**Hand-over after customer visit: mini camera quadcopter**

The customer sells gadgets to first-time pilots aged 14 and over. They want a palm-sized quadcopter with a fixed forward camera, flown from a phone over Wi-Fi in living rooms and calm gardens. Volume is 30,000 a year.

What they asked for:

- Live 1280 x 720 picture on the phone, also recorded on a microSD card (11 x 15 x 1 mm) that the owner can change. Control out to 25 m.
- 8 minutes of hover per charge, and 0.92 N of lift at full throttle.
- Ready to fly with its propellers protected: at most 70 g, 230 mm across the diagonal and 45 mm high.
- Beginners drift into walls at about 1 m/s. The wall must not reach the blades. Better pilots want to fly without the protection, so it comes off by hand.
- It holds its height and stays level when the thumbs leave the screen. From below, the pilot can tell front from back.
- The owner can stop the propellers on the craft itself, even if the software hangs.
- An empty battery is swapped by hand, without tools. It also charges in the craft within 90 minutes from any 0.5 A micro USB B lead; plug grips run up to 10.6 x 8.5 mm.
- It ships by air, so the battery needs a UN 38.3 report.

Cost: 18 euros at the factory gate, packed. Tooling may reach 120,000 euros.

The maker is a contract manufacturer of small consumer goods. It has stamping, toolmaking, board assembly, painting, injection moulding, die casting, foam and label cutting, turning, wire heading, heat treatment and grinding in house or nearby, and buys motors, batteries, modules and fasteners from catalogues.

---

## What the limits leave

I budget 58 g to fly and about 5 g for removable guards. Hover then takes 0.058 x 9.81 / 4 = 0.142 N per rotor, and full throttle 0.23 N, 1.6 times the weight. Eight minutes is the hard target: every watt at the rotor costs cell mass.

## Big slow propellers or small fast ones

| Drive | Result at hover | Verdict |
|---|---|---|
| 55 mm propeller on the motor shaft | Ideal power grows by 75/55: 36% more | Loses flight time |
| 75 mm propeller on the motor shaft | Needs 1.1 mN m; a 7 mm motor is rated 0.67 | Overloads the motor |
| 75 mm propeller geared 3:1 | Needs 1.1 mN m; the stage gives 2.0 | Chosen |
| Brushless motors | Each needs a three-phase bridge, not one transistor | Loses on cost |

The rotor axes sit 57.5 mm from the centre, so neighbours are 81.3 mm apart and their discs clear by 6.3 mm.

Each 7 x 16 mm coreless motor hangs in a leg beside its rotor shaft. The leg is then both motor housing and undercarriage, which keeps the craft low.

## One moulding holds the gear centres

The stage is module 0.3 with 9 and 27 teeth: 0.3 x 36 / 2 = 5.4 mm between centres. It tolerates 0.1 mm of error either way. With one bush in each shell, the fit of the shells would enter that distance. Instead a nylon carrier holds motor and both bushes. Two dowels locate its deck, and the pod screws clamp it between the shells.

| Rotor axis | Needed | Available |
|---|---|---|
| Torque | 1.1 mN m hover, 1.7 full throttle | 2.0 rated, 3.8 at the 2 A current limit |
| Tooth | 3.8 / 4.05 = 0.94 N at the limit | About 6.5 MPa at the root (1.6 mm face, form factor 0.3): low for nylon |
| Upper bush | About 0.57 N at full throttle, 0.25 MPa at 0.7 m/s | Oil-filled bronze; ball bearings would only add cost |
| Motor's grip | 3.8 / 3 = 1.3 mN m | About 2.3 mN m damp and warm, estimated |

The shaft's head takes the thrust under the lower bush. In hover 0.63 A x 3.7 V = 2.3 W goes in and 1.1 W reaches the propeller, so each leg has cooling slots round the motor.

Two rotors turn each way. Shaft, gear, pinion and carrier are common to all four; only the propeller and the motor's sense of rotation differ. A flat on the gear's spigot carries the torque, so one screw suits both hands.

## A narrow body between the discs

The blade tips come within 20 mm of the craft's centre. Cell and boards side by side would put a wide body under them. I stack them: video board, battery, flight board. The fuselage is 33 mm wide and its canopy 34.3 mm above the floor.

A hatch and a plug on loose leads would be the simplest battery change, but leads wear and can be trapped. A cartridge slides in from the tail onto three blade contacts. Its cap forms the tail and latches in the belly. A lug on the lid stops it at the mouth if it is upside down.

The 520 mAh cell is rated 10 C, 5.2 A, against 4.4 A at full throttle. It has 0.6 mm above it for swelling.

## Guards that come off

Each guard's ring pushes up the leg over a small pip. The rim's apex stands 46 mm from the rotor axis, 8.5 mm outside the blade tips. A stouter rim would stop a harder knock, but adds mass where flight time is already short; the wall check below overrules that.

## Pieces and processes

At 30,000 a year, moulds pay for every plastic piece.

| Piece | Material | Process and what it asks |
|---|---|---|
| Lower shell | ABS | Moulded; leg slots, pips and board hooks come from 3° shut-offs, and only the power tab's new place asks for a slide |
| Upper shell | ABS | Moulded; one slide for the USB opening and, until the power tab moves, one round that |
| Bezel, battery case, lid | Black ABS | Moulded; drafted |
| Battery cap | ABS | Moulded along the craft's length; slides for the latch and the grip ridges |
| Carriers, pinions, guards | PA6 | Moulded; springy and tough |
| Rotor gears | Acetal | Moulded; runs well against nylon |
| Propellers | PP | Moulded; gives in a knock |
| Feet | TPE | Moulded; the barb strips from the core |
| Rotor shafts | Stainless 420 | Headed, hardened, ground |
| Boards | FR4 | Etched, reflowed |
| Barometer foam | Open-cell foam | Die-cut |

Motors, bushes, cell, camera, connectors, lamps and 28 screws are bought. All screws are 1.2 mm tapping.

## Electronics and the stop

The flight board carries controller, gyro, barometer, charger and one low-side transistor per motor. The charger is a step-down converter: a linear one would pass on only the lead's 0.45 A, and take 87 minutes plus the taper, about 98, over the 0.65 Ah that the flight time with guards asks for. Foam under the canopy shields the barometer from propeller wash. The controller limits each motor to 2 A and stops all four if one stays there for 0.3 s.

A sprung tab in the left flank presses a switch that toggles a latch chip. This opens the main switch whatever the controller does. To reach the tab in flight, a finger must pass two discs only 6.3 mm apart: tab and switch must move well below the blades, into the lower shell's flank, where a finger also reaches them with the craft on the floor. The bay's wall must make room for the switch, and that reach has to be tried.

The video board has its own step-up converter, so the radio stays up when the motors pull the cell down. Its antenna sits at the front edge, ahead of the cell's foil. Red lamps shine down in front, green ones behind.

## Leads

Each motor pair climbs behind a leg slot and runs along one side of its arm; the lamp's pair takes the other. Nibs hold them below the joint. All four wires end in one keyed plug, wired alike on every arm. Five wires link the boards, and a short ribbon serves the camera. The upper shell carries no wires.

## Build and service

1. Press the bushes into each carrier, push in the shaft from below, press on the gear, then press in the motor with its pinion.
2. Fit feet and lamps to the lower shell, lower in the four drives and lay their leads.
3. Slide the video board under its hooks and screw it down.
4. Add the bezel with its camera and press in the video board's plugs from above; then fit the flight board and press in its own.
5. Lower the upper shell and drive 18 screws from below.
6. Fit propellers and cartridge. The guards are packed loose.

A propeller changes with one screw. A drive lifts out once propellers and upper shell are off, but its two leads must then be freed from the plug that they share with the glued-in lamp.

## Check against the brief

| Target | Verdict |
|---|---|
| 230 mm diagonal, guards on | Met as drawn: 115 + 2 x 46 = 207 mm; to be checked again with the new guards, which may use up the rest |
| 45 mm high | Met: 38.6 mm to the hub tops |
| 70 g, guards on | Met as drawn, by calculation: 58 + about 5 = 63 g. The new guards and cell may add 7 g together, which is still to be checked |
| 8 minutes | Without guards, just: 80% of 520 mAh / 3.1 A = 8.05 min, to be tested. With guards missed: the motors' 2.5 A grows by (63/58)^1.5 to 2.83 A and the whole from 3.1 to 3.4 A, which leaves about 7.3 min. The cell must grow to 3.4 x 8 / 60 / 0.8 = 0.57 Ah, and with its own and the new guards' mass to as much as 3.9 x 8 / 60 / 0.8 = 0.65 Ah: at 70 g the motors draw 2.5 x (70/58)^1.5 = 3.3 A and the whole 3.9 A. The bay changes with it |
| 0.92 N of lift | To be tested: a thrust coefficient of 0.157, estimated, gives 0.23 N per rotor at 11,700 rpm |
| Wall at 1 m/s | Missed: an estimated 3.6 N pushes a damp rim into the blade; over 8.5 mm at most that takes up ½ x 3.6 x 8.5 = 15 mJ, against 32 mJ for 63 g at 1 m/s, or 35 mJ at the 70 g limit. Rim and spokes must take up the whole knock short of the blade: the apex can move out to (230 - 115) / 2 = 57.5 mm at most; stiffness and mass have to be worked out, then tested |
| Protection off by hand | Provided: a pull brings each ring back over its pip; the force is to be tested |
| 720p picture | The camera gives it; the live picture is to be tested, and its frame rate is a weak spot, about 12 a second estimated: the customer has to be asked whether that will do |
| microSD card | Met for size: 12.4 mm slot narrowing to 11.2 x 1.05 mm for a card of 11 x 1, which stands 2.7 mm out of it for the fingers. Recording is to be tested |
| 25 m control | To be tested |
| Height hold and level | To be tested |
| Front from back | Met: red and green lamps |
| Stop despite software | Missed as drawn: the circuit cuts the drives whatever the software does, but a finger must pass the discs to reach the tab. To be tested with the tab in its new place |
| Battery swap | Provided, without tools: lift the latch and pull; how hard latch and contacts hold is to be tested |
| Charge in 90 minutes | To be tested, on a long lead too: at an estimated 90% the step-down charger gives 0.45 x 5 x 0.9 / 3.9 = 0.52 A. That makes 60 min plus the taper, about 71, for 520 mAh, and 75 min plus the taper, about 86, for 0.65 Ah |
| USB grip | Met: the flank is flattened for it, 11.0 mm wide against 10.6, and to 4.45 mm below the opening's centre against 8.5 / 2 = 4.25 |
| UN 38.3 | Open until the cell supplier's report is in hand |
| 18 euros, tooling | Not costed: parts, assembly, packing and the moulds for 13 pieces must be priced against 18 and 120,000 euros before release. Brushed motors, plain bushes and common drive parts serve it; the power tab's slide moves from the upper to the lower shell |

The guards are the main trade-off: they cost flight time and still stop only a gentle drift.

The model that follows doesn't have the new guards, cell or stop yet. All three hold up its release: guards and stop keep the blades from walls and fingers, and the cell sets the size of the bay.

design.py (build123d, millimetres) builds the pieces and their assembly, and ends with product, the parts list, where each made piece names the folder of its shop programs. Its other words: bodies: what moves as one, the first standing still; joins: how the copies of a body hold; joints: a tree, each at 0 in the pose drawn; after: joints that move first; holds_by: the pair that keeps a setting, or hand, or load; couples: gears, screws, belts and cables; followers: pushed along until they touch; cables: drawn only; order: each copy with the way it comes from, and how far; show: about six seconds of the product at work; comes_out: pulls right out; beside: lies by the product; limbs: a latch, tab or flap that bends as part of its piece; yearly: how many are made in a year; spec: the ratings, loads, sizes and flows of such a product; drives: what moves each axis; balances: it walks, flies, swims or balances. Part 1 of 2:

FILE: design.py
"""Palm-sized Wi-Fi camera quadcopter: four geared coreless drives in two moulded shells. The nose points to -x."""

import math
from functools import cache

from build123d import *


# Airframe
SEAM = 21.5  # height of the joint between the shells
WALL, FLOOR, RIB = 1.0, 1.1, 1.1
DRAFT, SHUT_OFF = 0.75, 3  # on plastic, and where steel slides onto steel
GAP = 0.1  # between mouldings that only lie against each other
PLAY = 0.15  # where one must slide past another, or drop in behind it
ARM_R = 57.5  # centre to rotor axis
ARM_ANGLES = {"front left": 225, "rear left": 315, "rear right": 45, "front right": 135}
NOSE_X, TAIL_X, TAIL_EDGE = -36.5, 36.0, 2.0
# x, half width, top, its fullness, belly, its fullness, how far the flanks tuck in toward the belly
FUSELAGE = [
    (-39, 9.0, 23.6, 4.0, 9.4, 4.6, 0.13),
    (-31, 12.5, 27.9, 3.4, 8.1, 4.4, 0.13),
    (-24, 14.5, 30.8, 2.9, 7.5, 4.1, 0.13),
    (-16, 15.7, 32.9, 2.5, 7.3, 3.8, 0.13),
    (-8, 16.3, 33.9, 2.3, 7.3, 3.7, 0.13),
    (0, 16.5, 34.3, 2.3, 7.3, 3.7, 0.13),
    (8, 16.3, 34.1, 2.3, 7.5, 3.7, 0.13),
    (15, 15.7, 33.5, 2.5, 8.1, 3.9, 0.12),
    (22, 14.8, 32.4, 2.7, 9.6, 4.3, 0.10),
    (29, 13.4, 30.8, 3.0, 11.3, 4.7, 0.07),
    (38, 10.7, 27.6, 3.4, 14.5, 4.8, 0.04),
]
# radius, edge toward the flank, edge toward the nose or tail, top, underside
ARM = [
    (11, -11.1, 3.0, 28.3, 13.4),
    (17, -7.8, 4.6, 27.4, 14.6),
    (22, -5.8, 5.0, 26.7, 15.6),
    (28, -4.7, 4.8, 26.1, 16.5),
    (35, -4.1, 4.3, 25.7, 17.3),
    (42, -4.0, 4.1, 25.5, 17.8),
    (48, -4.5, 4.5, 25.8, 17.9),
    (54, -6.0, 6.0, 27.0, 17.5),
]
ARM_FULLNESS = 2.4
ROOT_BLEND, POD_BLEND = 4.5, 7
POD_R, POD_TOP, POD_BOTTOM, POD_FULLNESS = 8.2, 29.1, 16.1, 2.3
COLLAR_D, COLLAR_BORE, COLLAR_TOP, COLLAR_BLEND = 7.6, 5.8, 30.0, 0.9
BUMP_R, BUMP_TOP = 3.3, 27.9  # over the pinion
TAIL_SEAM = 28.4  # where the battery cap begins
TONGUE = [(0, 22.0), (3.4, 22.6), (6, 24.9), (9.6, TAIL_SEAM)]  # y, x along the edge of the cap's tongues

# Gear stage
MODULE, PINION_TEETH, GEAR_TEETH, SHIFT, DEDENDUM = 0.3, 9, 27, 0.3, 1.35
BACKLASH = 0.09  # the mesh runs free with its centres 0.1 off either way
RATIO = GEAR_TEETH / PINION_TEETH
CENTRES = MODULE * (PINION_TEETH + GEAR_TEETH) / 2
MOTOR_R = ARM_R - CENTRES
MOTOR_D, MOTOR_L, MOTOR_SHAFT, MOTOR_SHAFT_OUT, MOTOR_NOSE = 7, 16, 1.0, 4.5, 2.5
MOTOR_TOP = 21.2
MOTOR_BOTTOM = MOTOR_TOP - MOTOR_L
MOTOR_ROOM = 0.6  # under the can, which hangs in its carrier and may be so much longer
CARRIER_TOP, CARRIER_BOTTOM, CRADLE_BOTTOM, CRADLE_R, CRADLE_SPAN, TUBE_D = 22.0, 7.6, 15.6, 4.2, 110, 3.8
DECK_Z, DECK_R, DECK_X, DECK_NIP = 21.0, 7.0, (-2.4, 4.9), 0.04  # the pod screws clamp the carrier's deck between the shells
CRADLE_NIP = 0.2  # the cradle's jaws are moulded so much closer than the can, and still grip it when the nylon is damp and warm
DOWEL_D, DOWEL_AT, DOWEL_SLOT = 1.0, (-1.2, 5.3), 0.4  # a pair in each pod locates the deck, by a hole and a slot
BUSH_BORE, BUSH_D, BUSH_L = 1.2, 2.2, 2.0
SHAFT_D, SHAFT_TOP, SHAFT_HEAD, JOURNAL_TOP = 1.16, 27.6, (2.0, 0.7), CARRIER_TOP + GAP
KNURL_D, KNURL_BLANK, KNURL_L = 1.08, 1.0, 4.0  # its crests pass through the bushes with 0.06 a side
END_FLOAT = 0.3  # what is left when the shaft's tip meets the floor of the gear's bore
GEAR_Z, GEAR_W, PINION_Z, PINION_CAP, PINION_WAY = 23.6, 1.6, 23.0, 0.6, 3.7
PINION_TOP = MOTOR_TOP + MOTOR_SHAFT_OUT + PINION_CAP
GEAR_HUB_D, SPIGOT_D, SPIGOT_FLAT, SPIGOT_TOP = 3.4, 3.1, 1.25, 33.8
GEAR_GATE_Y = -0.9  # on the spigot's end, opposite the flat
PRESS = 0.09  # interference on the crush flats of the seats

# Propellers
PROP_D, HUB_D, HUB_BOTTOM, HUB_TOP, HUB_WEB = 75, 5.1, 28.8, 38.6, 1.2
RELIEF_D, RELIEF_TOP = 1.2, SPIGOT_TOP + 0.6  # a pocket in the web takes the vestige of the gear's gate, so that the hub seats flat
BLADE = [
    (1.0, 1.5, 35.8, -1.5, 33.2, 1.7),
    (4.5, 2.0, 35.9, -1.2, 33.1, 1.5),
    (8, 3.1, 35.9, -1.3, 32.8, 1.2),
    (12, 4.3, 35.9, -2.2, 32.5, 1.0),
    (17, 5.4, 36.1, -3.8, 32.5, 0.95),
    (22, 5.6, 36.3, -4.6, 33.0, 0.9),
    (28, 5.1, 36.7, -5.0, 33.9, 0.9),
    (33, 4.2, 37.0, -4.5, 34.9, 0.9),
    (38, 2.5, 37.3, -3.3, 36.0, 0.9),
]
BLADE_LAND, BLADE_CAMBER = 0.45, 0.04
BLADE_PROFILE = [(0.15, 0.85), (0.5, 1), (0.85, 0.85)]  # share of the chord, share of the thickness
BLADE_TIP = [(PROP_D / 2, -3.0), (PROP_D / 2 - 1.4, 2.7)]
PROP_ANGLES = {"front left": -33, "rear left": 42, "rear right": -35, "front right": 26}
CLOCKWISE = ("front left", "rear right")

# Legs
LEG_R, LOBE_R, LOBE_AT = 5.3, 2.3, (1.0, 1.1)  # round the motor; corners of the lobe round the rotor shaft
LEG_BOTTOM, LEG_EDGE, LEG_DRAFT = 3.0, 0.8, 1
ANKLE_R, WELL_FLOOR, LEG_FLOOR = 3.75, 2.1, LEG_BOTTOM + FLOOR
SLOT_W, SLOT_FLARE, SLOT_TOP, SLOT_ANGLES = 2.3, 0.35, 15.3, (65, 137, -65, -137)
LEAD_NOTCH_W = 1.6  # in the sill of the leads' slot: they stay free when a hard landing sets the motor down on its steps
PEEP_TOP, PEEP_ANGLE = 8.2, 55  # low windows of the lobe
PIP_Z, PIP_OUT, PIP_W, PIP_RAMP, TIP_WINDOW_W = 11.8, 0.45, 1.6, 1.1, 1.9  # the guard's detent and the window that moulds it
PIP_X = LOBE_AT[0] + LOBE_R - (SEAM - PIP_Z) * math.tan(math.radians(LEG_DRAFT))
FOOT_D, FOOT_H, FOOT_STEM, FOOT_BARB = 6.6, 1.0, 2.8, 0.4

# Guards
GUARD_RING_H, GUARD_RING_WALL, SPOKE_W, RIM_W = 3.4, 0.9, 2.6, 3.0
GUARD_SPAN, GUARD_END_R, GUARD_APEX_R = 47, 49.5, 46.0
# radius, height, depth: the spokes are deepest at the ring, where a push on the rim bends them most
GUARD_RISE = [(0, 13.5, 3.0), (4, 13.5, 3.0), (14, 14.4, 3.0), (26, 18.1, 2.9), (36, 23.5, 2.6), (42, 27.2, 2.3), (47, 29.3, 2.0), (54, 30.8, 2.0)]

# Screws: 1.2 mm; each goes two diameters or more into plastic, and the thread that it forms locks it
SCREW_D, PILOT_D, CLEAR_D, COUNTERBORE_D, POST_D, BOSS_D = 1.2, 0.95, 1.4, 2.6, 2.8, 4.6
SCREW_L, POD_SCREW_L, BOARD_SCREW_L = 5, 6, 4
SCREW_SEAT, POD_SEAT = 18.9, 19.2
POD_SCREW_R, POD_SCREW_ANGLE = 6.3, 60
ARM_SCREW_R, ROOT_SCREW_R, NOSE_SCREW = 44.5, 27.2, (-31.0, 10.1)
SPIGOT_H = 1.0  # the posts of arm roots and nose enter their bosses and locate the shells
LAMP_R, LAMP_D, LAMP_L, LAMP_SEAT = 37.2, 3.0, 4.2, 21.2

# Two channels in each arm, below the seam; nibs on the walls weave the leads against the bosses and keep them there
WIRE_D, BEND_R = 0.6, 1.8
CHANNEL_Z, CHANNEL_AT, NECK_D, LAMP_BOSS_W, NIB_RADII = SCREW_SEAT + WALL, 2.0, 3.2, 2.2, (32.0, 41.0)

# Belly
VENT_D, VENT_PITCH, VENT_X, VENT_ROWS, VENT_COLUMNS = 1.0, 3.1, -19.3, 10, 8
HOOK_X, HOOK_L, HOOK_WINDOW, HOOK_REACH = -0.7, 3.0, (3.4, 1.4), 0.9  # the window's size at the hook
RECESS_X, RECESS_Z, RECESS_HALF = 15.0, 10.9, 7.0
CARD_SLOT_W, CARD_SLOT_Z = 12.4, 9.1  # takes a microSD card, 11 x 1
CARD_X, CARD_SOCKET, CARD_MOUTH = 7.4, (11.4, 12, 1.4), (11.2, 1.05, 0.2)  # the mouth's width, height and depth under the board
LATCH_X, LATCH_SLOT, LATCH_W, LATCH_T, LATCH_BITE = 17.7, (1.4, 7.2), 6.6, 0.95, 0.55
LATCH_Z = RECESS_Z + RIB + GAP / 2
LATCH_STOP_X, LATCH_STOP_Z = 24.0, 13.6  # a stud under the case takes the thumb once the barb is clear
GRIP_Z, GRIP_X, GRIP_W, GRIP_H = 11.9, (23.6, 25.0, 26.4), 7, 0.25  # the ridges on the cap's tongues

# Battery cartridge
CASE_X, CASE_END, CASE_W, CASE_Z, CASE_TOP, CASE_WALL = -14.5, 31.0, 21.4, 14.5, 24.5, 0.9
CASE_NOSE_X, CASE_NOSE_W, CASE_RAMP, CASE_EDGE = -18.0, 10.0, (1.3, 0.5), 0.25
LID_Z, LID_TONGUE = CASE_TOP - WALL, (0.6, 0.4)  # the lid's tongue locates it for cementing
KEY_W, KEY_L = 0.8, 6  # a lug on the lid's right edge passes over the bay's wall; upside down it is stopped at the mouth
CASE_WINDOW, CASE_WINDOW_PITCH, CASE_WINDOW_X = (10, 4.4), (14.4, 9), 9.5
FINGER_W, LOW_FINGER, HIGH_FINGER, BARB, BARB_X = 2.4, (6.3, 15.2), (4.5, CASE_TOP - WALL / 2), 0.35, 35.0
CELL, CELL_X, CELL_HEAD = (40, 19, 7.5), 9.7, (2.5, 3.5)  # 0.6 is free above it for swelling; its protection board is taped to its head
CELL_SOCKET, CONTACT_BLOCK = (6.5, 8.0, 4.0), (4.0, 12.4, 5.4)
CONTACT_X = CASE_NOSE_X - 0.4  # the cap stops the cartridge before its nose can push on the contact block
CONTACT_Y, CONTACT_Z = (CASE_NOSE_W - CASE_W) / 2, LID_Z - CELL_SOCKET[2] / 2
CONTACT_POLES, CONTACT_PITCH, CONTACT_BLADE = 3, 2.5, (4.5, 0.5, 2.0)  # minus, thermistor, plus

# Battery bay: rails below and above and a wall at each side, all ramped at the mouth
BAY_T, RAIL_Y, BAY_Y, BAY_TOP, SEAT_Y = 1.2, 8.8, CASE_W / 2 + 0.2, LID_Z - 0.2, 8.7
MOUTH_X, MOUTH_RAMP = 24.5, (2.8, 1.0)
FENCE_Y, FENCE_END = 11.5, 9.3  # along the vents the wall stands back, and ramped pads between them guide the case
GUIDE_X, VIDEO_SEAT_X = [CONTACT_X + GAP / 2 + k * VENT_PITCH for k in (0, 2, 4, 7)], (-5.4, 4.0)

# Boards
BOARD_T = 0.8
FLIGHT_Z, FLIGHT_X, FLIGHT_HALF, FLIGHT_SCREW, CONTACT_SCREW = 24.8, (-28.6, 18.6), 12.0, (8.5, 13.1), (-25.0, -8.6)
FLIGHT_TOP = FLIGHT_Z + BOARD_T
VIDEO_Z, VIDEO_X, VIDEO_HALF, VIDEO_SCREW = 10.8, (-25.0, 13.8), RAIL_Y - PLAY, (VENT_X + 2 * VENT_PITCH, -VENT_PITCH / 2)  # the screw's pilot is one of the vents
VIDEO_TOP = VIDEO_Z + BOARD_T
HOOK_Z = VIDEO_TOP + PLAY
VIDEO_SLIDE = 4  # it drops in this far ahead of its place and slides back under the hooks
PLUG_PITCH, SOCKET_W, SOCKET_H, PLUG_WIRE_Z, ARM_POLES, LINK_POLES = 1.2, 4.5, 1.55, 0.9, 4, 5  # Pico-EZmate: pressed in from above
ARM_SOCKET, FLIGHT_LINK, VIDEO_LINK = (14.3, 8.3), (-21.2, 7.0), (-13.6, 4.2)
RIBBON_AT, RIBBON_SOCKET, RIBBON_PLUG = (-20.0, 3.9), (2.6, 7.9, 0.9), (3.6, 8.2, 0.4)
BAROMETER_H, FOAM, FOAM_CORNER, FOAM_SQUEEZE = 0.95, (4.5, 4.5, 3), 0.8, 0.3
FOAM_Z = FLIGHT_TOP + BAROMETER_H - FOAM_SQUEEZE * FOAM[2]  # drawn at its free thickness
BAROMETER_AT, ANTENNA_AT, ANTENNA = (7.2, -6.8), (-23.6, -2.7), (1.6, 3.2, 1.3)

# Flanks and nose
USB_Z, USB_Y, USB_OPENING, USB_SOCKET = 26.9, 15.0, (8.8, 3.4), (7.5, 5, 2.5)
USB_GRIP, USB_STANDOFF = (10.6, 8.5), 1.25  # micro USB B plug: its largest grip, and how far that stays off the socket's mouth
TAB_W, TAB_SLOT, TAB_Z, TAB_TOP, TAB_NIB = 4.0, 1.2, 26.0, 30.6, (0.8, 0.7)
TAB_T, SWITCH_Y, SWITCH_REACH, SWITCH_TRAVEL = 0.6, -11.8, 2.15, 0.2  # the tab is thinned from inside, so that it springs back
NUB_Y = SWITCH_Y - SWITCH_REACH - PLAY
LENS_Z, BEZEL_X, BEZEL_BACK, BEZEL_CROWN = 16.7, -38.0, -35.4, 55
CAMERA_W, CAMERA_X, BARREL_D, BARREL_L, SENSOR_L = 8, -36.0, 6.6, 3.0, 2.4


def polar(r, angle):
    return r * math.cos(math.radians(angle)), r * math.sin(math.radians(angle))


ARMS = [Rot(0, 0, angle) for angle in ARM_ANGLES.values()]
PODS = [arm * Pos(ARM_R, 0) for arm in ARMS]
MOTORS = [arm * Pos(MOTOR_R, 0) for arm in ARMS]
LAMPS = [arm * Pos(LAMP_R, 0) for arm in ARMS]
POD_SCREWS = [pod * Rot(0, 0, side * POD_SCREW_ANGLE) * Pos(POD_SCREW_R, 0) for pod in PODS for side in (1, -1)]
ARM_SCREWS = [arm * Pos(ARM_SCREW_R, 0) for arm in ARMS]
ROOT_SCREWS = [arm * Pos(ROOT_SCREW_R, 0) for arm in ARMS]
NOSE_SCREWS = [Pos(NOSE_SCREW[0], side * NOSE_SCREW[1]) for side in (1, -1)]
DEEP_SCREWS = ROOT_SCREWS + NOSE_SCREWS
SHELL_SCREWS = DEEP_SCREWS + ARM_SCREWS
DOWELS = [pod * Pos(DOWEL_AT[0], side * DOWEL_AT[1]) for pod in PODS for side in (1, -1)]
CORNERS = [(-1, -1), (1, -1), (1, 1), (-1, 1)]  # in the order of the arms
FLIGHT_SCREWS = [Pos(i * FLIGHT_SCREW[0], j * FLIGHT_SCREW[1]) * Rot(0, 0, -90 * j) for i, j in CORNERS] + [Pos(CONTACT_SCREW)]


# ---------------------------------------------------------------- drafted features

def peg(d, root, tip, draft=DRAFT):
    """A boss or core pin along z, d across at its tip and thicker toward its root."""
    length, plane = abs(tip - root), Plane((0, 0, root), x_dir=(1, 0, 0), z_dir=(0, 0, tip - root))
    if not draft:
        return Solid.make_cylinder(d / 2, length, plane)
    return Solid.make_cone(d / 2 + length * math.tan(math.radians(draft)), d / 2, length, plane)


def rib(x0, x1, y0, y1, root, tip, draft=DRAFT):
    """A rib or blade of steel along z, of these sizes at its tip and thicker toward its root."""
    grow = 2 * abs(tip - root) * math.tan(math.radians(draft))
    base = Face.make_rect(abs(x1 - x0) + grow, abs(y1 - y0) + grow, Plane(((x0 + x1) / 2, (y0 + y1) / 2, root), x_dir=(1, 0, 0), z_dir=(0, 0, tip - root)))
    return Solid.extrude_taper(base, (0, 0, tip - root), draft)


def fin(plan, root, tip, draft=0.5):
    """A rib along z whose tip has the corners (x, y), and which is thicker toward its root."""
    face = Face(Wire.make_polygon([(x, y, root) for x, y in plan]))
    base = Face(face.outer_wire().offset_2d(abs(tip - root) * math.tan(math.radians(draft)), Kind.INTERSECTION))
    return Solid.extrude_taper(base if base.normal_at().Z * (tip - root) > 0 else -base, (0, 0, tip - root), draft)


def block(x0, x1, y0, y1, z0, z1):
    return Solid.make_box(abs(x1 - x0), abs(y1 - y0), abs(z1 - z0), Plane((min(x0, x1), min(y0, y1), min(z0, z1))))


def rib_along_x(y0, y1, z0, z1, root, tip, draft=0.6):
    return Plane.YZ.location * rib(y0, y1, z0, z1, root, tip, draft)


def wedge(points, width):
    """A prism across y, from points (x, z)."""
    return Solid.extrude(Face(Wire.make_polygon([(x, -width / 2, z) for x, z in points])), (0, width, 0))


def pilot(mouth, tip):
    """For a screw whose point ends at tip: a lead-in, the bore, and a cone that leaves 0.5 under the point."""
    way = math.copysign(1, tip - mouth)
    return peg(PILOT_D, mouth, tip - way * 0.45, 0) + peg(PILOT_D, mouth, mouth + way * 0.2, 35) + peg(0.4, tip - way * 0.45, tip + way * 0.5, 16)


def crush_seat(d, flats, mouth, floor):
    """A seat for a smooth round of diameter d: its flats are crushed, and its corners take what they shed."""
    plane = Plane((0, 0, mouth), x_dir=(1, 0, 0), z_dir=(0, 0, floor - mouth))
    corner = (d - PRESS) / 2 / math.cos(math.pi / flats)
    section = Face(Wire.make_polygon([plane.from_local_coords(polar(corner, 360 * (k + 0.5) / flats)) for k in range(flats)]))
    return Solid.extrude(section, (0, 0, floor - mouth)) + Solid.make_cone(d / 2 + 0.1, d / 2 - 0.1, 0.35, plane)


def at(places, *shapes):
    return [place * shape for place in places for shape in shapes]


def both_sides(*shapes):
    return [*shapes, *(shape.mirror(Plane.XZ) for shape in shapes)]


# ---------------------------------------------------------------- the skin

def arch_points(half, rise, fullness, tuck=0.0, steps=16):
    """(across, up) over an arch: fullness 2 is an ellipse, 5 nearly square. Its feet lean in, for draft."""
    for k in range(steps + 1):
        c, s = polar(1, 180 * k / steps)
        size = (abs(c) ** fullness + abs(s) ** fullness) ** (-1 / fullness)
        up = s * size
        yield (half * (1 - tuck * up**2) - 0.03 * abs(rise) * up) * c * size, rise * up


def arch(x, y0, y1, base, crown, fullness, tuck):
    rise = crown - base
    points = [Vector(x, (y0 + y1) / 2 + y, base + z) for y, z in arch_points((y1 - y0) / 2, rise, fullness, tuck)]
    feet = [Vector(0, -0.03 * abs(rise), way * rise) * math.pi / 16 for way in (1, -1)]
    return Wire([Edge.make_spline(points, feet, parameters=list(range(len(points))), scale=False), Edge.make_line(points[-1], points[0])])


def under_skin(rows, side, inset):
    """Rows (x, y0, y1, crown, fullness, tuck) moved in by inset, square to the skin."""
    for k, (x, y0, y1, crown, fullness, tuck) in enumerate(rows):
        a, b = rows[max(k - 1, 0)], rows[min(k + 1, len(rows) - 1)]
        d0, d1, dz = (inset * math.hypot(1, (b[i] - a[i]) / (b[0] - a[0])) for i in (1, 2, 3))
        yield x, y0 + d0, y1 - d1, crown - dz * side, fullness, tuck


def hull(rows, side, inset):
    """A loft along x, above (1) or below (-1) the seam."""
    sections = [arch(x, y0, y1, SEAM - 0.3 * side, *crown) for x, y0, y1, *crown in under_skin(rows, side, inset)]
    return Solid.make_loft(sections).split(Plane.XY.offset(SEAM), Keep.TOP if side > 0 else Keep.BOTTOM)


def fuselage_rows(side, inset):
    if side > 0:
        return [(x, -half, half, top, n, 0) for x, half, top, n, *_ in FUSELAGE]
    return [(x, -half, half, belly + (FLOOR - WALL if inset else 0), n, tuck) for x, half, _, _, belly, n, tuck in FUSELAGE]


def whole_fuselage(inset=0.0):
    """Both halves in one loft, for the pieces that close the nose and the tail."""
    sections = []
    for rows in zip(*(under_skin(fuselage_rows(side, inset), side, inset) for side in (1, -1))):
        over, under = ([Vector(x, y, SEAM + z) for y, z in arch_points(half, crown - SEAM, n, tuck)] for x, _, half, crown, n, tuck in rows)
        points = over + under[-2:0:-1]
        sections.append(Wire([Edge.make_spline(points, periodic=True, parameters=list(range(len(points) + 1)))]))
    return Solid.make_loft(sections)


def arm_with_pod(side, inset):
    """One arm along +x, blended into its gear pod."""
    rise = (POD_TOP if side > 0 else POD_BOTTOM) - SEAM - side * inset
    outline = [(ARM_R + r, SEAM + z) for r, z in arch_points(POD_R - inset, rise, POD_FULLNESS)][:9]
    with BuildPart() as arm:
        with BuildSketch(Plane.XZ):
            with BuildLine():
                Spline(outline, tangents=[(-0.03, side), (-1, 0)])
                Polyline(outline[-1], (ARM_R, SEAM), outline[0])
            make_face()
        revolve(axis=Axis((ARM_R, 0, 0), (0, 0, 1)))
        add(hull([(r, a, b, top if side > 0 else under, ARM_FULLNESS, 0) for r, a, b, top, under in ARM], side, inset))
        fillet([e for e in arm.edges() if e.bounding_box().size.Z > 2 and ARM_R - 12 < e.center().X < ARM_R - 3], POD_BLEND + inset)
    return arm.part


@cache
def airframe(side, inset=0.0):
    """Fuselage, arms and pods on one side of the seam, as one solid."""
    front = arm_with_pod(side, inset).rotate(Axis.Z, ARM_ANGLES["front right"])
    with BuildPart() as frame:
        add([hull(fuselage_rows(side, inset), side, inset), *both_sides(front, front.mirror(Plane.YZ))])
        fillet([e for e in frame.edges() if e.bounding_box().size.Z > 2 and 8 < abs(e.center().Y) < 22 and abs(e.center().X) < 27], ROOT_BLEND + inset)
    return frame.part


def tail_plan(shift, reach):
    edge = [(x + shift, -y) for y, x in TONGUE[:0:-1]] + [(x + shift, y) for y, x in TONGUE]
    x, end = TAIL_SEAM + shift, TAIL_SEAM + reach
    with BuildSketch() as plan:
        with BuildLine():
            Spline(edge)
            Polyline(edge[-1], (x, reach), (end, reach), (end, -reach), (x, -reach), edge[0])
        make_face()
    return plan.face()


def tail_zone(side):
    """What the shell on that side leaves free for the battery cap; its edge leans for draft."""
    lean, rise = polar(20, 90 + DRAFT)
    return Solid.extrude(Pos(0, 0, SEAM) * tail_plan(0, 16), (lean, 0, side * rise))


def cap_zone(reach=16):
    return Solid.extrude(Pos(0, 0, SEAM - reach) * tail_plan(GAP / 2, reach), (0, 0, 2 * reach))


def nose_zone(side):
    return rib(NOSE_X - 6, NOSE_X, -15, 15, SEAM + side * 15, SEAM)


# ---------------------------------------------------------------- upper shell

def pinion_bump(inset):
    with BuildPart() as bump:
        with BuildSketch(Plane.XY.offset(SEAM + 2)):
            with Locations((-CENTRES / 2, 0)):
                SlotCenterToCenter(CENTRES, 2 * (BUMP_R - inset))
        extrude(amount=BUMP_TOP - inset - SEAM - 2, taper=3)
        fillet(bump.edges().group_by(Axis.Z)[-1], 1.2 - inset)
    return bump.part


def collar():
    """It runs out into the dome in a blend."""
    r, foot = COLLAR_D / 2, COLLAR_D / 2 + COLLAR_BLEND
    dome = SEAM + (POD_TOP - SEAM) * (1 - (foot / POD_R) ** POD_FULLNESS) ** (1 / POD_FULLNESS) - GAP
    with BuildPart() as ring:
        with BuildSketch(Plane.XZ) as outline:
            with BuildLine():
                side = Polyline((foot, dome), (foot, dome - 1), (0, dome - 1), (0, COLLAR_TOP), (r, COLLAR_TOP), (r + 0.02, COLLAR_TOP - 0.6))
                TangentArc(side @ 1, (foot, dome), tangent=side % 1)
            make_face()
            fillet(outline.vertices().group_by(Axis.Y)[-1].sort_by(Axis.X)[-1], 0.3)
        revolve(axis=Axis.Z)
    return ring.part


def mouth_ramp(z, way):
    """What a rail at that height loses toward the mouth of the bay; way is 1 for a rail above the cartridge."""
    length, rise = MOUTH_RAMP
    return wedge([(MOUTH_X - length, z - way * rise), (MOUTH_X + 2 * length, z + way * 2 * rise), (MOUTH_X + 2 * length, z - way * rise)], 2 * CASE_W)


def usb_flat():
    """The flank is flattened below the opening, so that the plug's grip lets it go fully home"""
    w, low = USB_GRIP[0] / 2 + 0.2, USB_Z - USB_GRIP[1] / 2 - 0.2
    with BuildPart() as flat:
        add(rib(-w, w, USB_Y + USB_STANDOFF, USB_Y + 5, USB_Z + 2, low))
        fillet(flat.edges().filter_by(Plane.YZ).group_by(Axis.Z)[0], 0.5)
    return flat.part


@cache
def upper_outside():
    with BuildPart() as shell:
        add(airframe(1))
        add(at(PODS, collar() + pinion_bump(0)))
        add([tail_zone(1), nose_zone(1), usb_flat()], mode=Mode.SUBTRACT)
        add(at(DEEP_SCREWS, peg(POST_D, SEAM, SEAM - SPIGOT_H, 0)))
    return shell.part


@cache
def upper_room():
    """The inside, less the posts and ribs that stand in it"""
    roof, deck = 35, CARRIER_TOP - DECK_NIP
    rail = rib(FLIGHT_X[1] + 0.3, MOUTH_X + MOUTH_RAMP[0], RAIL_Y, RAIL_Y + RIB, roof, CASE_TOP + PLAY) - mouth_ramp(CASE_TOP + PLAY, 1)
    bezel_stop = rib(BEZEL_BACK + GAP, BEZEL_BACK + GAP + RIB, 6.5, 12, roof, SEAM + 0.5)
    nub = rib(-0.6, 0.6, NUB_Y, -16, roof, TAB_Z - TAB_NIB[1] - GAP)
    usb_backing = rib(-USB_GRIP[0] / 2 - WALL, USB_GRIP[0] / 2 + WALL, USB_Y + USB_STANDOFF - WALL + GAP / 2, USB_Y + 3, roof, SEAM)
    foam_seat = [Pos(BAROMETER_AT) * Rot(0, 0, angle) * rib(-FOAM[0] / 2, FOAM[0] / 2, -WALL / 2, WALL / 2, roof, FOAM_Z + FOAM[2]) for angle in (0, 90)]
    with BuildPart() as room:
        add(airframe(1, WALL))
        add(at(PODS, pinion_bump(WALL) + peg(COLLAR_BORE, SEAM + 1, COLLAR_TOP + 0.1)))
        add(hull(fuselage_rows(1, TAB_T), 1, TAB_T) & rib(-TAB_W / 2 - 0.5, TAB_W / 2 + 0.5, -14.6, -9.5, TAB_Z - TAB_SLOT, roof))
        add(at(SHELL_SCREWS, peg(POST_D, roof, SEAM)) + at(POD_SCREWS, peg(POST_D, roof, deck)), mode=Mode.SUBTRACT)
        add(at(MOTORS, *both_sides(rib(-RIB, 0, 2.5, 8, roof, CARRIER_TOP))), mode=Mode.SUBTRACT)  # hold the carriers' inboard ends down
        add([*both_sides(rail, bezel_stop), nub, usb_backing, *foam_seat], mode=Mode.SUBTRACT)
        add(rib(-USB_SOCKET[0] / 2 - GAP, USB_SOCKET[0] / 2 + GAP, USB_Y - 2, USB_Y + GAP / 2, SEAM + 0.5, USB_Z))  # the shell comes straight down over the socket
        add(at(DEEP_SCREWS, pilot(SEAM - SPIGOT_H, SCREW_SEAT + SCREW_L)) + at(ARM_SCREWS, pilot(SEAM, SCREW_SEAT + SCREW_L)))
        add(at(POD_SCREWS, pilot(deck, POD_SEAT + POD_SCREW_L)))
    return room.part


def usb_opening(reach=20):
    """Round a micro USB B receptacle."""
    w, h = USB_OPENING[0] / 2, USB_OPENING[1] / 2
    with BuildPart() as opening:
        with BuildSketch(Plane((0, USB_Y - 4, USB_Z), x_dir=(1, 0, 0), z_dir=(0, -1, 0))) as mouth:
            Polygon((w, 0), (w, 0.7), (w - 0.8, h), (0.8 - w, h), (-w, 0.7), (-w, 0), (1.3 - w, -h), (w - 1.3, -h), align=None)
            fillet(mouth.vertices(), 0.4)
        extrude(amount=-reach)
    return opening.part


def tab_slot(reach=20):
    """The U that frees the power tab."""
    with BuildPart() as slot:
        with BuildSketch(Plane.XZ.offset(10)) as u:
            with Locations((0, TAB_Z - TAB_SLOT)):
                Rectangle(TAB_W + 2 * TAB_SLOT, TAB_TOP - TAB_Z + TAB_SLOT, align=(Align.CENTER, Align.MIN))
            fillet(u.vertices().group_by(Axis.Y)[0], 1.2)
            with Locations((0, TAB_Z)):
                RectangleRounded(TAB_W, 10, 0.3, align=(Align.CENTER, Align.MIN), mode=Mode.SUBTRACT)
                RectangleRounded(TAB_NIB[0], 2 * TAB_NIB[1], 0.3, mode=Mode.SUBTRACT)
            fillet(u.vertices().group_by(Axis.Y)[-1], 0.5)
        extrude(amount=reach)
    return slot.part


def make_upper_shell():
    with BuildPart() as shell:
        add(upper_outside())
        add(upper_room(), mode=Mode.SUBTRACT)
        add([usb_opening(), tab_slot()], mode=Mode.SUBTRACT)
    return shell.part


# ---------------------------------------------------------------- lower shell

def leg_plan(inset=0.0):
    """The egg-shaped section of a leg at the seam, about the rotor axis with +x outboard."""
    big, small, (x, y) = LEG_R - inset, LOBE_R - inset, LOBE_AT
    flank = math.degrees(math.atan2(y, x + CENTRES) + math.acos((LEG_R - LOBE_R) / math.hypot(x + CENTRES, y)))
    on_motor, on_lobe = Vector(-CENTRES, 0) + Vector(polar(big, flank)), Vector(x, y) + Vector(polar(small, flank))
    with BuildSketch() as plan:
        with BuildLine():
            RadiusArc((x + small, y), on_lobe, -small)
            Line(on_lobe, on_motor)
            mirror(about=Plane.XZ)
            ThreePointArc(on_motor, (-CENTRES - big, 0), (on_motor.X, -on_motor.Y))
            Line((x + small, y), (x + small, -y))
        make_face()
    return plan.face()


def leg_taper(inset, top, bottom, draft=LEG_DRAFT):
    """The leg's form between two heights, inset under its outside."""
    plan = leg_plan(inset + (SEAM - top) * math.tan(math.radians(LEG_DRAFT)))
    under = plan if plan.normal_at().Z < 0 else -plan
    return Solid.extrude_taper(Pos(0, 0, top) * under, (0, 0, bottom - top), draft)


def slot_steel(start, top, low, draft=DRAFT):
    """A round-topped blade along +x that rises from under the leg; it widens outward, which blunts the slot's edges. It has its size midway from low to top."""
    axis, slope = top - SLOT_W / 2, math.tan(math.radians(draft))
    over, under = (axis - low) / 2 * slope, (axis + low) / 2 * slope
    with BuildPart() as steel:
        for x, half in ((start, SLOT_W / 2 - SLOT_FLARE), (start + 3, SLOT_W / 2 + SLOT_FLARE)):
            with BuildSketch(Plane.YZ.offset(x)):
                with BuildLine():
                    ThreePointArc((half - over, axis), (0, axis + half - over), (over - half, axis))
                    Polyline((over - half, axis), (-half - under, 0), (half + under, 0), (half - over, axis))
                make_face()
        loft(ruled=True)
    return steel.part


def slot_shut(grow):
    """The cone round the motor on which the slots' blades meet the core."""
    foot = ANKLE_R + 0.04 + grow
    return Solid.make_cone(foot, foot + (SLOT_TOP - LEG_FLOOR) * math.tan(math.radians(SHUT_OFF)), SLOT_TOP - LEG_FLOOR, Plane.XY.offset(LEG_FLOOR))


def leg_outside():
    motor, crest, top = Pos(-CENTRES, 0), PIP_Z - PIP_OUT - 0.15, POD_BOTTOM + 1.5
    foot, lean = crest - PIP_RAMP, (top - crest) * math.tan(math.radians(SHUT_OFF))
    lead_in = [(PIP_X - 0.5, foot), (PIP_X - 0.1, foot), (PIP_X + PIP_OUT, crest), (PIP_X + PIP_OUT + lean, top), (PIP_X - 0.5, top)]
    peep = slot_steel(2.1, PEEP_TOP, LEG_BOTTOM, SHUT_OFF).rotate(Axis((2.1, 0, PEEP_TOP - SLOT_W), (0, 1, 0)), SHUT_OFF)
    with BuildPart() as leg:
        add(leg_taper(0, SEAM - 1.5, LEG_BOTTOM))
        fillet(leg.edges().group_by(Axis.Z)[0], LEG_EDGE)
        add([motor * Rot(0, 0, angle) * slot_steel(3, SLOT_TOP, 0) for angle in SLOT_ANGLES], mode=Mode.SUBTRACT)
        add([Rot(0, 0, side * PEEP_ANGLE) * peep for side in (1, -1)], mode=Mode.SUBTRACT)
        add([motor * peg(2 * ANKLE_R, SLOT_TOP + 1, FOOT_H, 0.5), motor * slot_shut(0)])
        add(wedge(lead_in, 2 * PIP_W) & rib(PIP_X - 1, PIP_X + 2, -PIP_W / 2, PIP_W / 2, top + 1, foot - 1, SHUT_OFF))
    return leg.part


def leg_room():
    motor, clear = Pos(-CENTRES, 0), PIP_OUT + 0.2
    steps = [rib(MOTOR_D / 2 + GAP, 5, -0.6, 0.6, 0, MOTOR_BOTTOM + 2.5), rib(2.5, 5, -0.5, 0.5, 0, MOTOR_BOTTOM - MOTOR_ROOM)]  # catch the motor in a crash
    shut = slot_shut(0.03)
    shut += peg(shut.bounding_box().size.X, SEAM, SLOT_TOP, 0.5)
    with BuildPart() as room:
        add(leg_taper(WALL - 0.05, SEAM, LEG_FLOOR, LEG_DRAFT + 0.4))
        add(at([motor * Rot(0, 0, angle) for angle in SLOT_ANGLES], shut & rib(3, 6, -SLOT_W / 2, SLOT_W / 2, SEAM + 1, LEG_FLOOR - 1, 0.5)))  # the core's ribs, which meet the blades
        add(motor * Solid.make_cone(2.6, ANKLE_R - 0.3, LEG_FLOOR - WELL_FLOOR, Plane.XY.offset(WELL_FLOOR)))
        add(motor * peg(FOOT_STEM, LEG_FLOOR, 0, 0))
        add(motor * Rot(0, 0, SLOT_ANGLES[1]) * rib(2.5, ANKLE_R + GAP, -LEAD_NOTCH_W / 2, LEAD_NOTCH_W / 2, LEG_FLOOR, LEG_FLOOR - MOTOR_ROOM))
        add(at([motor * Rot(0, 0, angle) for angle in (100, 180, -100)], *steps), mode=Mode.SUBTRACT)
        add(rib(PIP_X - 1.3, PIP_X + clear, -TIP_WINDOW_W / 2, TIP_WINDOW_W / 2, SEAM, PIP_Z, SHUT_OFF))
        add(wedge([(PIP_X, PIP_Z), (PIP_X + clear, PIP_Z - clear), (PIP_X + clear, PIP_Z)], TIP_WINDOW_W))  # a pull takes the guard back over this ramp
    return room.part


def belly_recess(grow):
    """The step under the tail where the card goes in and the latch catches."""
    top, half, front, lean = RECESS_Z + grow, RECESS_HALF + 0.4 * grow, RECESS_X - grow, 5 * math.tan(math.radians(SHUT_OFF))
    section = Wire.make_polygon([(front, -half, top), (front - lean, -half - 5, top - 5), (front - lean, half + 5, top - 5), (front, half, top)])
    return Solid.extrude(Face(section), (TAIL_SEAM - RECESS_X + 2, 0, 0))


def card_funnel():
    """Narrows from the slot in the belly to the mouth of the card's socket."""
    width, height, drop = CARD_MOUTH
    ends = ((CARD_X + CARD_SOCKET[0] / 2 + GAP / 2, width, VIDEO_Z - drop - height), (RECESS_X + GAP, CARD_SLOT_W, CARD_SLOT_Z))
    with BuildPart() as funnel:
        for x, across, sill in ends:
            with BuildSketch(Plane.YZ.offset(x)), Locations((0, sill)):
                Rectangle(across, RECESS_Z - sill, align=(Align.CENTER, Align.MIN))
        loft(ruled=True)
    return funnel.part


def vents():
    """The grid leaves room round the hooks' windows."""
    grid = [(VENT_X + i * VENT_PITCH, (j - (VENT_COLUMNS - 1) / 2) * VENT_PITCH) for i in range(VENT_ROWS) for j in range(VENT_COLUMNS)]
    return [Pos(x, y) for x, y in grid if (abs(x - HOOK_X) > 1.5 * VENT_PITCH or abs(y) < 2 * VENT_PITCH) and math.dist((x, y), VIDEO_SCREW) > VENT_D]


@cache
def bay_walls():
    """They guide the cartridge and keep the leads from it; ahead of them a cheek backs the contact block, and posts carry the flight board."""
    floor, (length, flare), block_x = 6, MOUTH_RAMP, CONTACT_X - CONTACT_BLOCK[0] - GAP / 2
    face = [(GUIDE_X[0], FENCE_Y), (FENCE_END, FENCE_Y), (FENCE_END + 1.5, BAY_Y), (MOUTH_X, BAY_Y), (MOUTH_X + length, BAY_Y + flare)]
    wall = fin(face + [(x, y + BAY_T) for x, y in face[::-1]], floor, BAY_TOP)
    wall -= wedge([(FLIGHT_X[1], BAY_TOP), (MOUTH_X - 1, SEAM - 0.3), (TAIL_X, SEAM - 0.3), (TAIL_X, BAY_TOP)], 2 * CASE_W)
    pads = [fin([(x, FENCE_Y + 0.3), (x, BAY_Y), (x + 0.6, BAY_Y), (x + 2.6, FENCE_Y + 0.3)], floor, BAY_TOP) for x in GUIDE_X]
    cheek = rib(block_x - RIB, block_x, -FENCE_Y - 1.4, CONTACT_Y, floor, FLIGHT_Z, 0.5)
    tie = rib(CONTACT_SCREW[0], block_x - GAP, CONTACT_SCREW[1] - WALL, CONTACT_SCREW[1] + WALL, floor, FLIGHT_Z, 0.5)
    return [*both_sides(wall.fuse(*pads)), cheek + tie, *at(FLIGHT_SCREWS, peg(POST_D, floor, FLIGHT_Z, 0.5))]


@cache
def lower_outside():
    hook_window = rib(HOOK_X - HOOK_WINDOW[0] / 2, HOOK_X + HOOK_WINDOW[0] / 2, RAIL_Y - HOOK_WINDOW[1], RAIL_Y, 6, HOOK_Z, SHUT_OFF)
    latch_slot = rib(LATCH_X - LATCH_SLOT[0] / 2, LATCH_X + LATCH_SLOT[0] / 2, -LATCH_SLOT[1] / 2, LATCH_SLOT[1] / 2, 6, LATCH_Z)
    lip, back = RECESS_X + 0.2, LATCH_X - LATCH_SLOT[0] / 2 - 0.2
    card_ramp = wedge([(lip, RECESS_Z), (lip, VIDEO_Z - CARD_MOUTH[2]), (back, RECESS_Z)], CARD_SLOT_W)  # turns the card down to its socket
    notch = peg(COUNTERBORE_D, 15, POD_SEAT, 0.5) + rib(0, 3, GAP - COUNTERBORE_D / 2, COUNTERBORE_D / 2 - GAP, 15, POD_SEAT, 0.5)
    with BuildPart() as dowel:
        add(peg(DOWEL_D, SEAM, CARRIER_TOP, 0))
        chamfer(dowel.edges().group_by(Axis.Z)[-1], 0.2)
    with BuildPart() as shell:
        add(airframe(-1))
        add(at(PODS, leg_outside()))
        add([tail_zone(-1), nose_zone(-1), belly_recess(0) - card_ramp], mode=Mode.SUBTRACT)
        add([*both_sides(hook_window), latch_slot], mode=Mode.SUBTRACT)
        add(at(DEEP_SCREWS, peg(COUNTERBORE_D, 9, SCREW_SEAT, 0.5)) + at(ARM_SCREWS, peg(COUNTERBORE_D, 15, SCREW_SEAT, 0.5)) + at(POD_SCREWS, notch), mode=Mode.SUBTRACT)
        add([wall.split(Plane.XY.offset(SEAM)) for wall in bay_walls()] + at(DOWELS, dowel.part))
    return shell.part


def arm_fittings():
    """Bosses and nibs of one arm along +x; they leave a channel at each side."""
    floor = 15
    screw_boss = Pos(ARM_SCREW_R, 0) * (peg(BOSS_D - 0.2, floor, CHANNEL_Z) + peg(NECK_D, floor, SEAM))
    lamp_boss = Pos(LAMP_R, 0) * (peg(BOSS_D, floor, LAMP_SEAT) & rib(-BOSS_D, BOSS_D, -LAMP_BOSS_W / 2, LAMP_BOSS_W / 2, floor - 1, SEAM))
    nibs = [rib(r - WALL / 2, r + WALL / 2, CHANNEL_AT, 5, floor, SEAM - GAP) for r in NIB_RADII]
    deck_seat = Pos(ARM_R + DOWEL_AT[0], 0) * rib(-0.65, 0.65, DOWEL_AT[1] - 0.8, POD_R, floor, DECK_Z)
    return [screw_boss, lamp_boss, *both_sides(*nibs, deck_seat)]


@cache
def lower_room():
    """The inside, less the bosses, rails and hooks that stand in it"""
    floor, socket_x = 6, CARD_X + CARD_SOCKET[0] / 2 + GAP / 2
    step_wall = belly_recess(RIB) - block(RECESS_X - 2, RECESS_X + 0.2, -CARD_SLOT_W / 2, CARD_SLOT_W / 2, floor, 20)
    funnel_wall = block(socket_x, RECESS_X, -RECESS_HALF - 0.2, RECESS_HALF + 0.2, floor, VIDEO_Z - GAP)
    rail = rib(CASE_X + 1, MOUTH_X + MOUTH_RAMP[0], RAIL_Y, RAIL_Y + RIB, floor, CASE_Z, 0.5) - mouth_ramp(CASE_Z, -1)
    seats = [rib(x - RIB / 2, x + RIB / 2, RAIL_Y - 1.9, RAIL_Y + 0.5, floor, VIDEO_Z) for x in VIDEO_SEAT_X]
    hook = block(HOOK_X - HOOK_L / 2, HOOK_X + HOOK_L / 2, RAIL_Y - HOOK_REACH, RAIL_Y + 0.5, HOOK_Z - 0.3, HOOK_Z + RIB)
    hook_back = rib(HOOK_X - HOOK_WINDOW[0] / 2 - 0.5, HOOK_X + HOOK_WINDOW[0] / 2 + 0.5, RAIL_Y + 0.5, RAIL_Y + RIB, floor, HOOK_Z + RIB)
    bezel_stop = rib(BEZEL_BACK + GAP, BEZEL_BACK + GAP + RIB, 6.5, 12, floor, SEAM - 0.5)
    with BuildPart() as room:
        add(airframe(-1, WALL))
        add([*at(PODS, leg_room()), block(RECESS_X - 4, socket_x, -CARD_SLOT_W / 2, CARD_SLOT_W / 2, CARD_SLOT_Z, RECESS_Z)])
        add([step_wall, funnel_wall, *both_sides(rail, hook, hook_back, bezel_stop, *seats), *bay_walls()], mode=Mode.SUBTRACT)
        add(at(ARMS, *arm_fittings()) + at(POD_SCREWS, peg(BOSS_D - 0.2, 15, DECK_Z)) + at(DOWELS, peg(DOWEL_D, DECK_Z - 1, SEAM, 0)), mode=Mode.SUBTRACT)
        add(at(DEEP_SCREWS, peg(BOSS_D, floor, SEAM, 0.5)) + [Pos(VIDEO_SCREW) * peg(POST_D, floor, VIDEO_Z)], mode=Mode.SUBTRACT)
        add([card_funnel(), *at(SHELL_SCREWS + POD_SCREWS, peg(CLEAR_D, SEAM, SCREW_SEAT - 0.2, 0))])
        add(at(DEEP_SCREWS, peg(POST_D + PLAY, SEAM, SEAM - SPIGOT_H, 4)) + at(LAMPS, peg(LAMP_D + GAP / 2, SEAM, 16, 0.5)))
        add(at(vents(), peg(VENT_D, 11.5, floor + 1, 0)) + [Pos(VIDEO_SCREW) * pilot(VIDEO_Z, floor)])
        add(at(FLIGHT_SCREWS, pilot(FLIGHT_Z, FLIGHT_TOP - BOARD_SCREW_L)))
    return room.part


def make_lower_shell():
    with BuildPart() as shell:
        add(lower_outside())
        add(lower_room(), mode=Mode.SUBTRACT)
    return shell.part


def make_foot():
    stem, barb = FOOT_STEM / 2, FOOT_STEM / 2 + FOOT_BARB
    with BuildPart() as foot:
        with BuildSketch(Plane.XZ) as outline:
            Polygon((0, 0), (FOOT_D / 2, 0), (FOOT_D / 2, FOOT_H), (stem, FOOT_H), (stem, WELL_FLOOR), (barb, WELL_FLOOR), (barb, WELL_FLOOR + 0.3),
                    (stem - 0.3, WELL_FLOOR + 1.2), (0, WELL_FLOOR + 1.2), align=None)
            fillet(outline.vertices().group_by(Axis.Y)[0].sort_by(Axis.X)[-1], 0.5)
        revolve(axis=Axis.Z)
    return foot.part


# ---------------------------------------------------------------- nose

LENS = Plane((0, 0, LENS_Z), x_dir=(0, 1, 0), z_dir=(1, 0, 0))  # its z is the aircraft's x


def make_bezel():
    pocket = CAMERA_W + GAP
    with BuildPart() as bezel:
        add(whole_fuselage(WALL + GAP / 2))
        add(block(BEZEL_X - 0.5, BEZEL_BACK, -15, 15, 5, 30), mode=Mode.INTERSECT)
        with Locations((BEZEL_X + BEZEL_CROWN, 0, LENS_Z)):
            Sphere(BEZEL_CROWN, mode=Mode.INTERSECT)
        with BuildSketch(LENS.offset(BEZEL_BACK)):  # the camera's pocket
            RectangleRounded(pocket + 2.4, pocket + 2.4, 1)
        extrude(amount=3.8, taper=DRAFT)
        add(LENS.location * rib(-pocket / 2, pocket / 2, -pocket / 2, pocket / 2, BEZEL_BACK + 5, BEZEL_BACK, 0.5), mode=Mode.SUBTRACT)
        add(LENS.location * peg(BARREL_D + GAP, BEZEL_BACK + 1, CAMERA_X), mode=Mode.SUBTRACT)
        add(LENS.location * peg(3.8, BEZEL_X, CAMERA_X + 0.5, 0), mode=Mode.SUBTRACT)
        add(LENS.location * peg(5.4, BEZEL_X - 0.2, BEZEL_X + 1.0, 42), mode=Mode.SUBTRACT)  # lens hood
        with Locations(LENS.offset(BEZEL_X + 0.2)):
            Torus(5.8, 0.35, mode=Mode.SUBTRACT)
    return bezel.part

def make_camera():
    """Its lens looks along -z from z = 0."""
    with BuildPart() as camera:
        Cylinder(BARREL_D / 2, BARREL_L, align=(Align.CENTER, Align.CENTER, Align.MIN))
        with Locations((0, 0, BARREL_L)):
            Box(CAMERA_W, CAMERA_W, SENSOR_L, align=(Align.CENTER, Align.CENTER, Align.MIN))
        Cylinder(1.8, 0.6, align=(Align.CENTER, Align.CENTER, Align.MAX))
        with Locations((0, 0, 0.3)):
            Sphere(1.3)
    return camera.part


# ---------------------------------------------------------------- drive; all about their own axes, and all but bush, motor can and motor shaft at their heights

def gear_outline(teeth, shift, addendum):
    """Involute teeth, 20 degrees, the first on +x."""
    pitch = MODULE * teeth / 2
    base, tip, root = pitch * math.cos(math.radians(20)), pitch + MODULE * (addendum + shift), pitch - MODULE * (DEDENDUM - shift)
    involute = lambda r: math.tan(a := math.acos(min(base / r, 1))) - a
    thick = MODULE * (math.pi / 2 + 2 * shift * math.tan(math.radians(20))) - BACKLASH / 2
    half = lambda r: math.degrees(thick / (2 * pitch) + involute(pitch) - involute(r))
    radii = [root + (tip - root) * k / 4 for k in range(5)]
    with BuildSketch() as outline:
        with BuildLine():
            for k in range(teeth):
                a, step = 360 * k / teeth, 360 / teeth
                Spline([polar(r, a - half(r)) for r in radii])
                Line(polar(tip, a - half(tip)), polar(tip, a + half(tip)))
                Spline([polar(r, a + half(r)) for r in radii])
                Line(polar(root, a + half(root)), polar(root, a + step - half(root)))
        make_face()
    return outline.face()


def make_pinion():
    """Its cap stops on the shaft's end, and its tapered teeth find the mesh as the motor goes into the carrier."""
    shaft_end, outline = PINION_TOP - PINION_CAP, gear_outline(PINION_TEETH, SHIFT, 0.9)
    with BuildPart() as pinion:
        extrude(Pos(0, 0, PINION_Z) * outline, PINION_TOP - PINION_Z, dir=(0, 0, 1))
        add(peg(MODULE * (PINION_TEETH - 1.5), PINION_Z - 1, PINION_TOP, 35), mode=Mode.INTERSECT)
        add(crush_seat(MOTOR_SHAFT, 6, PINION_Z, shaft_end), mode=Mode.SUBTRACT)
    return pinion.part


def spigot(play):
    """The flatted end of the rotor gear, which drives the propeller."""
    with BuildPart() as end:
        add(peg(SPIGOT_D + 2 * play, HUB_BOTTOM, SPIGOT_TOP, 0.5))
        add(rib(-3, 3, -3, SPIGOT_FLAT + play, HUB_BOTTOM, SPIGOT_TOP, 0.5), mode=Mode.INTERSECT)
    return end.part


def make_rotor_gear():
    under = CARRIER_TOP + END_FLOAT
    with BuildPart() as gear:
        extrude(Pos(0, 0, GEAR_Z) * gear_outline(GEAR_TEETH, -SHIFT, 1), GEAR_W, dir=(0, 0, 1))
        add([peg(GEAR_HUB_D, GEAR_Z, HUB_BOTTOM, 0.5), peg(GEAR_HUB_D - 0.4, GEAR_Z, under), spigot(0)])
        chamfer(gear.edges().group_by(Axis.Z)[-1], 0.2)
        add([peg(KNURL_BLANK, under, SHAFT_TOP, 0), peg(KNURL_BLANK, under, under + 0.3, 35)], mode=Mode.SUBTRACT)
        add(pilot(SPIGOT_TOP, SPIGOT_TOP + HUB_WEB - SCREW_L), mode=Mode.SUBTRACT)
    return gear.part


def make_rotor_shaft():
    """Its head takes the thrust under the lower bush; its knurled end is thinner than the journal."""
    with BuildPart() as shaft:
        add([peg(SHAFT_D, CARRIER_BOTTOM, JOURNAL_TOP, 0), peg(KNURL_BLANK, JOURNAL_TOP, SHAFT_TOP, 0), peg(KNURL_D, SHAFT_TOP - KNURL_L, SHAFT_TOP, 0)])
        chamfer(shaft.edges().group_by(Axis.Z)[-1], 0.15)
        add(peg(SHAFT_HEAD[0], CARRIER_BOTTOM, CARRIER_BOTTOM - SHAFT_HEAD[1], 0))
        fillet(shaft.edges().group_by(Axis.Z)[0], 0.2)
    return shaft.part


def make_bush():
    with BuildPart() as bush:
        Cylinder(BUSH_D / 2, BUSH_L, align=(Align.CENTER, Align.CENTER, Align.MIN))
        chamfer(bush.edges().filter_by(GeomType.CIRCLE), 0.1)
        Hole(BUSH_BORE / 2)
    return bush.part


def make_carrier():
    """Holds the motor and both bushes at the gears' centre distance; each bush is shut in between a shoulder and the rotor"""
    motor = Pos(-CENTRES, 0)
    cradle = motor * Pos(CRADLE_NIP / 2, 0)  # its back lies at the can's true place, and only the jaws give
    back, dowel_hole = polar(CRADLE_R, CRADLE_SPAN), DOWEL_D + 0.06
    with BuildPart() as carrier:
        with BuildSketch(Plane.XY.offset(CARRIER_TOP)):
            with Locations(cradle):
                Circle(CRADLE_R)
            Polygon((-CENTRES, 0), (back[0] * 2 - CENTRES, back[1] * 2), (-15, 0), (back[0] * 2 - CENTRES, -back[1] * 2), align=None, mode=Mode.SUBTRACT)
        extrude(amount=CRADLE_BOTTOM - CARRIER_TOP, taper=LEG_DRAFT)
        with BuildSketch(Plane.XY.offset(DECK_Z)):  # the deck: slots for the pod screws, a hole and a slot for the dowels
            Circle(DECK_R)
            with Locations((sum(DECK_X) / 2, 0)):
                Rectangle(DECK_X[1] - DECK_X[0], 2 * DECK_R, mode=Mode.INTERSECT)
            with PolarLocations(POD_SCREW_R + 1, 2, -POD_SCREW_ANGLE, 4 * POD_SCREW_ANGLE):
                SlotCenterToCenter(2, CLEAR_D, mode=Mode.SUBTRACT)
            with Locations(DOWEL_AT):
                Circle(dowel_hole / 2, mode=Mode.SUBTRACT)
            with Locations((DOWEL_AT[0], -DOWEL_AT[1])):
                SlotCenterToCenter(DOWEL_SLOT, dowel_hole, rotation=90, mode=Mode.SUBTRACT)
        extrude(amount=CARRIER_TOP - DECK_Z)
        add([peg(TUBE_D, CARRIER_TOP, CARRIER_BOTTOM, 0.5), motor * peg(PINION_WAY + 1.6, CARRIER_TOP, MOTOR_TOP)])
        add(rib(-0.4, 0.4, -2.3, 2.3, CARRIER_TOP, CARRIER_BOTTOM + 2, 0.5))  # fins that steady it in the leg's lobe
        add(cradle * peg(MOTOR_D - CRADLE_NIP, CRADLE_BOTTOM, MOTOR_TOP, 0), mode=Mode.SUBTRACT)
        add(motor * peg(MOTOR_D + 0.02, CARRIER_BOTTOM, CRADLE_BOTTOM, 0.5), mode=Mode.SUBTRACT)
        add([motor * peg(PINION_WAY, MOTOR_TOP, CARRIER_TOP, 0), peg(SHAFT_D + 0.3, CARRIER_TOP, CARRIER_BOTTOM, 0.5)], mode=Mode.SUBTRACT)
        add([crush_seat(BUSH_D, 8, mouth, mouth + way * BUSH_L) for mouth, way in ((CARRIER_TOP, -1), (CARRIER_BOTTOM, 1))], mode=Mode.SUBTRACT)
    return carrier.part


def make_motor_can():
    with BuildPart() as can:
        Cylinder(MOTOR_D / 2, MOTOR_L, align=(Align.CENTER, Align.CENTER, Align.MAX))
        fillet(can.edges().group_by(Axis.Z)[-1], 0.4)
        with Locations((0, 0, 0.2)):
            Cylinder(MOTOR_NOSE / 2, 0.6)
        with Locations((0, 0, -MOTOR_L)):
            Cylinder(MOTOR_D / 2 - 0.5, 0.8, mode=Mode.SUBTRACT)  # the brush cap lies inside the rim
        with PolarLocations(0.3 * MOTOR_D, 3, 90):
            Hole(0.35, 0.6)  # vents
        with Locations((0, 0, 0.5)):
            Hole(MOTOR_SHAFT / 2 + 0.03, MOTOR_L - 1.5)
    return can.part


def make_motor_shaft():
    with BuildPart() as shaft:
        with Locations((0, 0, MOTOR_SHAFT_OUT)):
            Cylinder(MOTOR_SHAFT / 2, MOTOR_SHAFT_OUT + MOTOR_L - 3, align=(Align.CENTER, Align.CENTER, Align.MAX))
        chamfer(shaft.edges().group_by(Axis.Z)[-1], 0.1)
    return shaft.part


def blade_section(r, lead_y, lead_z, trail_y, trail_z, thick):
    """A cambered plate that ends in a land at each edge."""
    lead, trail, land = Vector(r, lead_y, lead_z), Vector(r, trail_y, trail_z), Vector(0, 0, BLADE_LAND / 2)
    up = Vector(1, 0, 0).cross(lead - trail)
    over, under = ([lead + (trail - lead) * along + up * BLADE_CAMBER * 4 * along * (1 - along) + up.normalized() * side * share * thick / 2
                    for along, share in BLADE_PROFILE] for side in (1, -1))
    return Wire([Edge.make_spline([lead + land, *over, trail + land]), Edge.make_line(trail + land, trail - land),
                 Edge.make_spline([lead - land, *under, trail - land]), Edge.make_line(lead - land, lead + land)])


@cache
def make_propeller_ccw():
    with BuildPart() as blade:
        add(Solid.make_loft([blade_section(*row) for row in BLADE]))
        with BuildSketch(Plane.XY.offset(HUB_BOTTOM)) as plan:  # the raked tip
            Polygon((0, -9), (28, -9), *BLADE_TIP, (26, 9), (0, 9), align=None)
            fillet([v for v in plan.vertices() if v.X > 30], 1.5)
        extrude(amount=HUB_TOP - HUB_BOTTOM, mode=Mode.INTERSECT)
    with BuildPart() as propeller:
        with BuildSketch(Plane.XZ) as hub:
            r = HUB_D / 2
            Polygon((0, HUB_BOTTOM), (r - 0.05, HUB_BOTTOM), (r, BLADE[0][4]), (r, BLADE[0][2]), (r - 0.15, HUB_TOP), (0, HUB_TOP), align=None)
            fillet(hub.vertices().group_by(Axis.Y)[-1].sort_by(Axis.X)[-1], 0.9)
        revolve(axis=Axis.Z)
        with PolarLocations(0, 2):
            add(blade.part)
        add([spigot(0.03), peg(CLEAR_D, SPIGOT_TOP - 1, HUB_TOP, 0), peg(COUNTERBORE_D - 0.1, HUB_TOP, SPIGOT_TOP + HUB_WEB)], mode=Mode.SUBTRACT)
        add(Pos(0, GEAR_GATE_Y) * peg(RELIEF_D, SPIGOT_TOP, RELIEF_TOP), mode=Mode.SUBTRACT)
    return propeller.part


def make_propeller_cw():
    return mirror(make_propeller_ccw(), Plane.YZ)


def guard_bowl(low=None, high=None):
    """The bowl that spokes and rim lie in; or, if they are given, from low to high above its middle."""
    under, over = ([(r, z + (side * depth / 2 if lift is None else lift)) for r, z, depth in GUARD_RISE] for side, lift in ((-1, low), (1, high)))
    with BuildPart() as bowl:
        with BuildSketch(Plane.XZ):
            with BuildLine():
                Spline(under, tangents=[(1, 0), (1, 0.1)])
                Spline(over, tangents=[(1, 0), (1, 0.1)])
                Line(under[0], over[0])
                Line(under[-1], over[-1])
            make_face()
        revolve(axis=Axis.Z)
    return bowl.part.rotate(Axis.Z, 180)
